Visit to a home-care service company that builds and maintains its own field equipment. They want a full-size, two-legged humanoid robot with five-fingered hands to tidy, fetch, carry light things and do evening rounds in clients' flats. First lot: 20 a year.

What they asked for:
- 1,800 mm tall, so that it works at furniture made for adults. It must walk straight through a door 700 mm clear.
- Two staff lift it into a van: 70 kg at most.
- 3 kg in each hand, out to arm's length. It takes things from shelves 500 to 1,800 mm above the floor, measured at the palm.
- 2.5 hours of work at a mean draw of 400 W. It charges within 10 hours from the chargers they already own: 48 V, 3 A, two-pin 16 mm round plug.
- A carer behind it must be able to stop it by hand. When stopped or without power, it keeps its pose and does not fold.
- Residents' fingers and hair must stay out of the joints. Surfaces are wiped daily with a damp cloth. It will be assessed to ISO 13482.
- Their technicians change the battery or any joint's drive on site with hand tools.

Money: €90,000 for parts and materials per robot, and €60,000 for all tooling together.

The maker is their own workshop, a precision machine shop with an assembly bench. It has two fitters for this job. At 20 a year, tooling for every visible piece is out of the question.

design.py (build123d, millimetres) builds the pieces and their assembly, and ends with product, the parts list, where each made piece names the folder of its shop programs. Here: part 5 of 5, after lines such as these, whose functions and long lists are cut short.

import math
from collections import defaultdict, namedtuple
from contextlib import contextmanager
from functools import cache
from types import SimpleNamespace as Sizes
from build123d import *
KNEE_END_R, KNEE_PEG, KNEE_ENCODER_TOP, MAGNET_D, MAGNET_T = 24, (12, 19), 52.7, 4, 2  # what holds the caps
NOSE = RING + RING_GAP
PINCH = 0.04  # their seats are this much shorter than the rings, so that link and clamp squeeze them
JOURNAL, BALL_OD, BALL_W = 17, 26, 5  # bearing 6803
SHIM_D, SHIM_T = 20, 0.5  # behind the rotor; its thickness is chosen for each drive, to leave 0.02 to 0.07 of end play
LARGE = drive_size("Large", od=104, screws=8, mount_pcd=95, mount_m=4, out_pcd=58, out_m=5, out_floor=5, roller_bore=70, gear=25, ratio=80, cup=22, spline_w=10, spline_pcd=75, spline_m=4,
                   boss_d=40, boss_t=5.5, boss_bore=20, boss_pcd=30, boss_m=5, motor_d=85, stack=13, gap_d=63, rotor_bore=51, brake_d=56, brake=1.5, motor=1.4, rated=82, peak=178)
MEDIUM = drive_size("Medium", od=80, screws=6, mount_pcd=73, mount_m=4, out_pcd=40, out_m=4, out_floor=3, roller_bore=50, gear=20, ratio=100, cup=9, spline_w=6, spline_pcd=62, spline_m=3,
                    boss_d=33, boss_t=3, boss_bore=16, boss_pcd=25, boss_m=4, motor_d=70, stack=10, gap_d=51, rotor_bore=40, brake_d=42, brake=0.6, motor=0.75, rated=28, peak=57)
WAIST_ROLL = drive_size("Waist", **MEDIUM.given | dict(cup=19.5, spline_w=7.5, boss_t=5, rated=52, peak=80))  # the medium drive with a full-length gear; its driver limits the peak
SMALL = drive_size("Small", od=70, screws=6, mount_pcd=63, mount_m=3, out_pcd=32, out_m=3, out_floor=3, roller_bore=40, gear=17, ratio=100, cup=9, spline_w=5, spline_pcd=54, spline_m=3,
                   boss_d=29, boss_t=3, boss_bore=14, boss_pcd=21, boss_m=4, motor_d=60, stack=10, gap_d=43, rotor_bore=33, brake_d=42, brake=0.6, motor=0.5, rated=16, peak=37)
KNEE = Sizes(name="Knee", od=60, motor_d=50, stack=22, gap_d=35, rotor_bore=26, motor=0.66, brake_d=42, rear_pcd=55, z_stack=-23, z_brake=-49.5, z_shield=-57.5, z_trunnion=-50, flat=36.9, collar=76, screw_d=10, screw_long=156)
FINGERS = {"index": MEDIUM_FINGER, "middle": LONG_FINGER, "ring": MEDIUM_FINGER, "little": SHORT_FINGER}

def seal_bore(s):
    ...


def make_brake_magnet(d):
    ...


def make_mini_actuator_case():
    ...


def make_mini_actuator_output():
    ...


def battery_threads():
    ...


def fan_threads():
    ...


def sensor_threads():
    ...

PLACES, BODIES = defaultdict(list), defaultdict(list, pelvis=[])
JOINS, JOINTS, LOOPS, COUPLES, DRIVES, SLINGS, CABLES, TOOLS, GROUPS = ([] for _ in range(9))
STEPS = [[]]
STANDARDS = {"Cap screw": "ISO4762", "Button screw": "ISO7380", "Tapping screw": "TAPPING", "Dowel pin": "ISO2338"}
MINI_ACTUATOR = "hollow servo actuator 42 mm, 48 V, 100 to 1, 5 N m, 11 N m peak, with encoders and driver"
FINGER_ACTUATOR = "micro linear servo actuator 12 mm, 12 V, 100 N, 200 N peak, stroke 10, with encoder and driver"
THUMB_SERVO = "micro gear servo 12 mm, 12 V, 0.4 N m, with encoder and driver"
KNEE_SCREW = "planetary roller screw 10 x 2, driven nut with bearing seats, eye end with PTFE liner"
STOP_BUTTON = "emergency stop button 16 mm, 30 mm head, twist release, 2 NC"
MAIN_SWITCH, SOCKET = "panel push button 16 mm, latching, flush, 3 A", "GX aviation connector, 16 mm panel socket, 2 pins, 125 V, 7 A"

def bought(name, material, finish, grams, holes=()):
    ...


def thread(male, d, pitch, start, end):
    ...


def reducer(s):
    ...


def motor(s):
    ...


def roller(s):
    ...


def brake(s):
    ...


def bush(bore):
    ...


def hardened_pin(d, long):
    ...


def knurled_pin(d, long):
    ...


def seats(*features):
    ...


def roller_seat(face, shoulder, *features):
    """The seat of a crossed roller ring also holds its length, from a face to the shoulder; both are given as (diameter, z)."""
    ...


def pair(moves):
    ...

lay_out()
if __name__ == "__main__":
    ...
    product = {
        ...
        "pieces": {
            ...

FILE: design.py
            "Small crossed roller bearing outer ring": bought(roller(SMALL), "bearing steel", "bright steel", 38),
            "Small crossed roller bearing inner ring": bought(roller(SMALL), "bearing steel", "bright steel", 28),
            "Small housing seal": {"bought": f"ORING {seal_bore(SMALL)}x1"},
            "Waist circular spline": bought(reducer(WAIST_ROLL), "alloy steel", "bright steel", 100),
            "Waist flexspline": bought(reducer(WAIST_ROLL), "alloy steel", "bright steel", 45),
            "Waist wave generator": bought(reducer(WAIST_ROLL), "alloy steel", "bright steel", 70),
            "Knee motor stator": bought(motor(KNEE), "electrical steel and potted copper", "copper", 180),
            "Knee motor rotor": bought(motor(KNEE), "steel with neodymium magnets", "nickel", 68),
            "Roller screw nut": bought(KNEE_SCREW, "bearing steel", "bright steel", 178) | {"threads": [thread(True, 25, 0.75, -3, 2)]},
            "Roller screw": bought(KNEE_SCREW, "bearing steel", "bright steel", 117),
            "Rotor bearing outer ring": {"bought": "BEARING 6803"},
            "Knee bearing outer ring": {"bought": "BEARING 6003"},
            "Thrust bearing outer ring": bought("angular contact bearing pair 71805, 25 x 37 x 14", "bearing steel", "bright steel", 26),
            "Rotor bearing inner ring": {"bought": "BEARING 6803"},
            "Knee bearing inner ring": {"bought": "BEARING 6003"},
            "Thrust bearing inner ring": bought("angular contact bearing pair 71805, 25 x 37 x 14", "bearing steel", "bright steel", 18),
            "Rotor shim": bought(f"precision shim ring {JOURNAL} x {SHIM_D} x {SHIM_T}, from a set in steps of 0.05", "spring steel", "bright steel", 0.3),
            "Large brake magnet": bought(brake(LARGE), "steel", "blackened steel", 115, make_brake_magnet(LARGE.brake_d).holes),
            "Large brake disc": bought(brake(LARGE), "steel", "grey steel", 8),
            "Brake magnet": bought(brake(MEDIUM), "steel", "blackened steel", 58, make_brake_magnet(MEDIUM.brake_d).holes),
            "Brake disc": bought(brake(MEDIUM), "steel", "grey steel", 8),
            "Motor encoder ring": bought("magnetic encoder ring 17 x 29, 20 poles on its face", "steel with neodymium track N35SH", "nickel", 3),
            "Output encoder ring": bought("magnetic encoder ring 12 x 20, absolute, 2 poles on its face", "brass with neodymium track N35SH", "nickel", 2),
            "Encoder magnet": {"bought": "MAGNET 6x2"},
            "Knee encoder": bought("absolute magnetic encoder module 22 mm, 14 bit, 3.3 V", "potted epoxy", "black plastic", 8),
            "Mini actuator case": bought(MINI_ACTUATOR, "aluminium", "grey aluminium", 240, make_mini_actuator_case().holes),
            "Mini actuator output": bought(MINI_ACTUATOR, "steel", "bright steel", 45, make_mini_actuator_output().holes),
            "Finger actuator case": bought(FINGER_ACTUATOR, "aluminium", "grey aluminium", 20),
            "Finger actuator rod": bought(FINGER_ACTUATOR, "steel", "bright steel", 3),
            "Thumb servo case": bought(THUMB_SERVO, "steel", "grey steel", 16),
            "Thumb servo shaft": bought(THUMB_SERVO, "steel", "bright steel", 1.3),
            "Battery": bought("lithium-ion battery pack 48 V 25 Ah, 1200 Wh, with protection, thermistors, fuse and precharge", "aluminium case", "dark blue paint", 7600, battery_threads()),
            "Computer": bought("computer module with heat sink, 18 to 60 V in, 60 W, CAN, USB and audio", "aluminium", "grey aluminium", 700, fan_threads()),
            "Fan": bought("fan 60 x 10, 12 V 1.5 W", "PBT", "black plastic", 26),
            "Force sensor": bought("six-axis force sensor 66 x 24, 2000 N, CAN", "aluminium", "grey aluminium", 300, sensor_threads()),
            "Camera": bought("camera module 24 mm, USB, 5 V 1 W", "ABS", "black plastic", 14),
            "Microphone": bought("electret microphone 6 mm", "aluminium", "dark grey plastic", 0.3),
            "Inertial unit": bought("inertial measurement unit 24 mm, 5 V", "aluminium", "orange paint", 12),
            "Speaker": bought("speaker 52 mm, 4 ohm 3 W", "steel", "black paint", 48),
            "Emergency stop button": bought(STOP_BUTTON, "PA6", "red plastic", 16) | {"threads": [thread(True, 16, 1, 0, -9.5)]},
            "Board spacer": bought("spacer sleeve 3.2 x 6 x 6", "aluminium", "aluminium", 0.3),
            "Washer M8": bought("large washer 8.4 x 22 x 1.6", "steel", "zinc steel", 4),
            "Threaded insert M3": {"bought": "INSERT M3x6"},
            "Trunnion pin": bought("hardened pull dowel 8 m6 x 20, tapped M5, ISO 8735", "hardened steel, 60 HRC", "ground steel", 6.6),
            "Lock ring": bought("slotted lock ring M25 x 0.75, 31 x 4", "steel", "blackened steel", 8) | {"threads": [thread(False, 25, 0.75, 0, 4)]},
            "Cap magnet": {"bought": f"MAGNET {MAGNET_D}x{MAGNET_T}"},
            "Stop button nut": bought(STOP_BUTTON, "PA6", "grey plastic", 1.5) | {"threads": [thread(False, 16, 1, -5.9, -2)]},
            "Main switch": bought(MAIN_SWITCH, "stainless steel 304", "stainless steel", 16) | {"threads": [thread(True, 16, 1, 0, -15)]},
            "Main switch nut": bought(MAIN_SWITCH, "brass, nickel plated", "nickel", 2.4) | {"threads": [thread(False, 16, 1, -2, -5)]},
            "Charging socket": bought(SOCKET, "zinc alloy, nickel plated", "nickel", 12) | {"threads": [thread(True, 16, 1, 0, 11.5)]},
            "Charging socket nut": bought(SOCKET, "brass, nickel plated", "nickel", 1.4) | {"threads": [thread(False, 16, 1, 2, 4)]},
            "Flanged bush 10": bush(10),
            "Hardened pin 10x32": hardened_pin(10, 32),
            "Hardened pin 10x45": hardened_pin(10, 45),
            "Hardened pin 10x28": hardened_pin(10, 28),
            "Flanged bush 8": bush(8),
            "Flanged bush 6": bush(6),
            "Knurled pin 6x30": knurled_pin(6, 30),
            "Knurled pin 3x14": knurled_pin(3, 14),
            "Knurled pin 2x14": knurled_pin(2, 14),
            "Knurled pin 2x8": knurled_pin(2, 8),
            "Knurled pin 3x20": knurled_pin(3, 20),
            "Knurled pin 2x20": knurled_pin(2, 20),
            "Knurled pin 3x80": knurled_pin(3, 80),
            "Knurled pin 2x80": knurled_pin(2, 80),
            "Flanged bush 4": bush(4),
            "Hardened pin 4x14": hardened_pin(4, 14),
            "Hardened pin 4x22": hardened_pin(4, 22),
            **{name: {"bought": name.replace(kind, standard)} for name in PLACES for kind, standard in STANDARDS.items() if name.startswith(kind)},
        },
        "bodies": dict(BODIES),
        "joins": JOINS,
        "joints": JOINTS,  # each range is the joint's own; the controller keeps the arms off the trunk and the legs off each other
        "loops": LOOPS,
        "couples": COUPLES,
        "drives": DRIVES,
        "slings": SLINGS,
        "tools": TOOLS,
        "balances": True,
        "tolerances": {name: seats(*features) for s in (LARGE, MEDIUM, SMALL) for name, *features in (
            (f"{s.name} partition", (BALL_OD, s.z_partition - 3, "JS7")), (f"{s.name} bearing shield", (BALL_OD, s.z_shield - 3, "H7")),
            (f"{s.name} rotor shaft", (JOURNAL, s.z_partition - 3, "js7"), (JOURNAL, s.z_shield - 3, "js7")))}
        | {f"{s.name} drive housing": roller_seat((s.od - 2, -NOSE), (s.roller_od - 1, s.z_clamp + PINCH), (s.roller_od, -NOSE - 4, "JS7"), (s.motor_d, s.z_spline - 2, "H7")) for s in (LARGE, MEDIUM, SMALL, WAIST_ROLL)}
        | {f"{s.name} output hub": roller_seat((s.roller_bore - 4, s.z_clamp), (s.roller_bore + 3, -NOSE - PINCH), (s.roller_bore, -NOSE - 4, "js7")) for s in (LARGE, MEDIUM, SMALL)},

        # Rails
        #   BATTERY  48 V, 60 A peak    pack, which the main switch turns on (twin lead); 6 mm lead with XT60 plug, to J1 of the power board
        #   +48V     48 V, 35 A         through contactor K1, whose coil the stop button opens (twin lead, J13); the brakes fall in with it.
        #                               When the button is released, R7 charges this rail before Q1 lets the contactor close
        #   FUSED    48 V, 5 A          before the contactor: computer (3 mm lead, J14), converter, and the charging socket (3 A, twin lead, J12) through a diode
        #   +12V     12 V, 4 A          converter U1: hands, foot sensors, fan (twin lead, J15)
        #   5 V      2 A                from the computer: cameras, microphones, inertial unit
        # Branches, each a hybrid cable with 48 V, 12 V and CAN
        #   leg, 5 mm, 25 A     through the bores of hip pitch and roll and in a loop round hip yaw, a tap to each driver board; 3 mm leads to the knee's driver board,
        #                       both ankle actuators (own drivers and encoders) and the force sensor; the knee encoder goes to J7 of the knee's board
        #   arm, 4 mm, 15 A     through the bores of shoulder pitch, roll and arm twist, a tap to each driver board and to the elbow's; leads to the
        #                       forearm twist, both wrist actuators, five finger actuators and the thumb servo (own drivers and encoders)
        #   trunk, 4 mm, 15 A   driver boards of waist yaw and waist roll
        #   head, 3 mm, 3 A     from the computer: neck yaw, neck actuator, two cameras, four microphones; speaker and inertial unit on leads of their own
        # In each built-up drive the windings go to J3 to J5 and the brake to J6 of its driver board, which reads both encoder rings from its underside.
        "cables": CABLES,
        "order": GROUPS + STEPS[0],
        "show": [
            {"move": {"neck pitch": 14} | pair({"shoulder pitch": -28, "shoulder roll": 6, "arm twist": -8, "elbow": -38, "wrist bend": 14, "thumb swing": 30, "thumb": -12} | {f"{name} finger": -14 for name in FINGERS}), "seconds": 1.3},
            {"move": pair({"wrist bend": 0, "wrist side bend": 8, "thumb": 8} | {f"{name} finger": 20 for name in FINGERS}), "seconds": 0.7},
            {"move": {"neck pitch": 0, "neck yaw": 28, "waist yaw": 10, "waist roll": 2} | pair({"shoulder pitch": -18, "elbow": -72, "forearm twist": 25}), "seconds": 1.2},
            {"move": {"left hip pitch": -20, "left hip roll": 3, "left hip yaw": 8, "left knee": 45, "left ankle pitch": -8, "left ankle roll": 3}, "seconds": 0.8},
            {"move": {"left hip pitch": 0, "left hip roll": 0, "left hip yaw": 0, "left knee": 0, "left ankle pitch": 0, "left ankle roll": 0, "waist roll": -2, "waist yaw": 0}, "seconds": 0.7},
            {"move": {"right hip pitch": -20, "right hip roll": 3, "right hip yaw": 8, "right knee": 45, "right ankle pitch": -8, "right ankle roll": 3, "neck yaw": 0}, "seconds": 0.8},
            {"move": {"right hip pitch": 0, "right hip roll": 0, "right hip yaw": 0, "right knee": 0, "right ankle pitch": 0, "right ankle roll": 0, "waist roll": 0}, "seconds": 0.7},
        ],
        "spec": {"size": [620, 365, 1800], "grams": 60000, "volts": 48, "watts": 400, "run_hours": 2.5},
    }
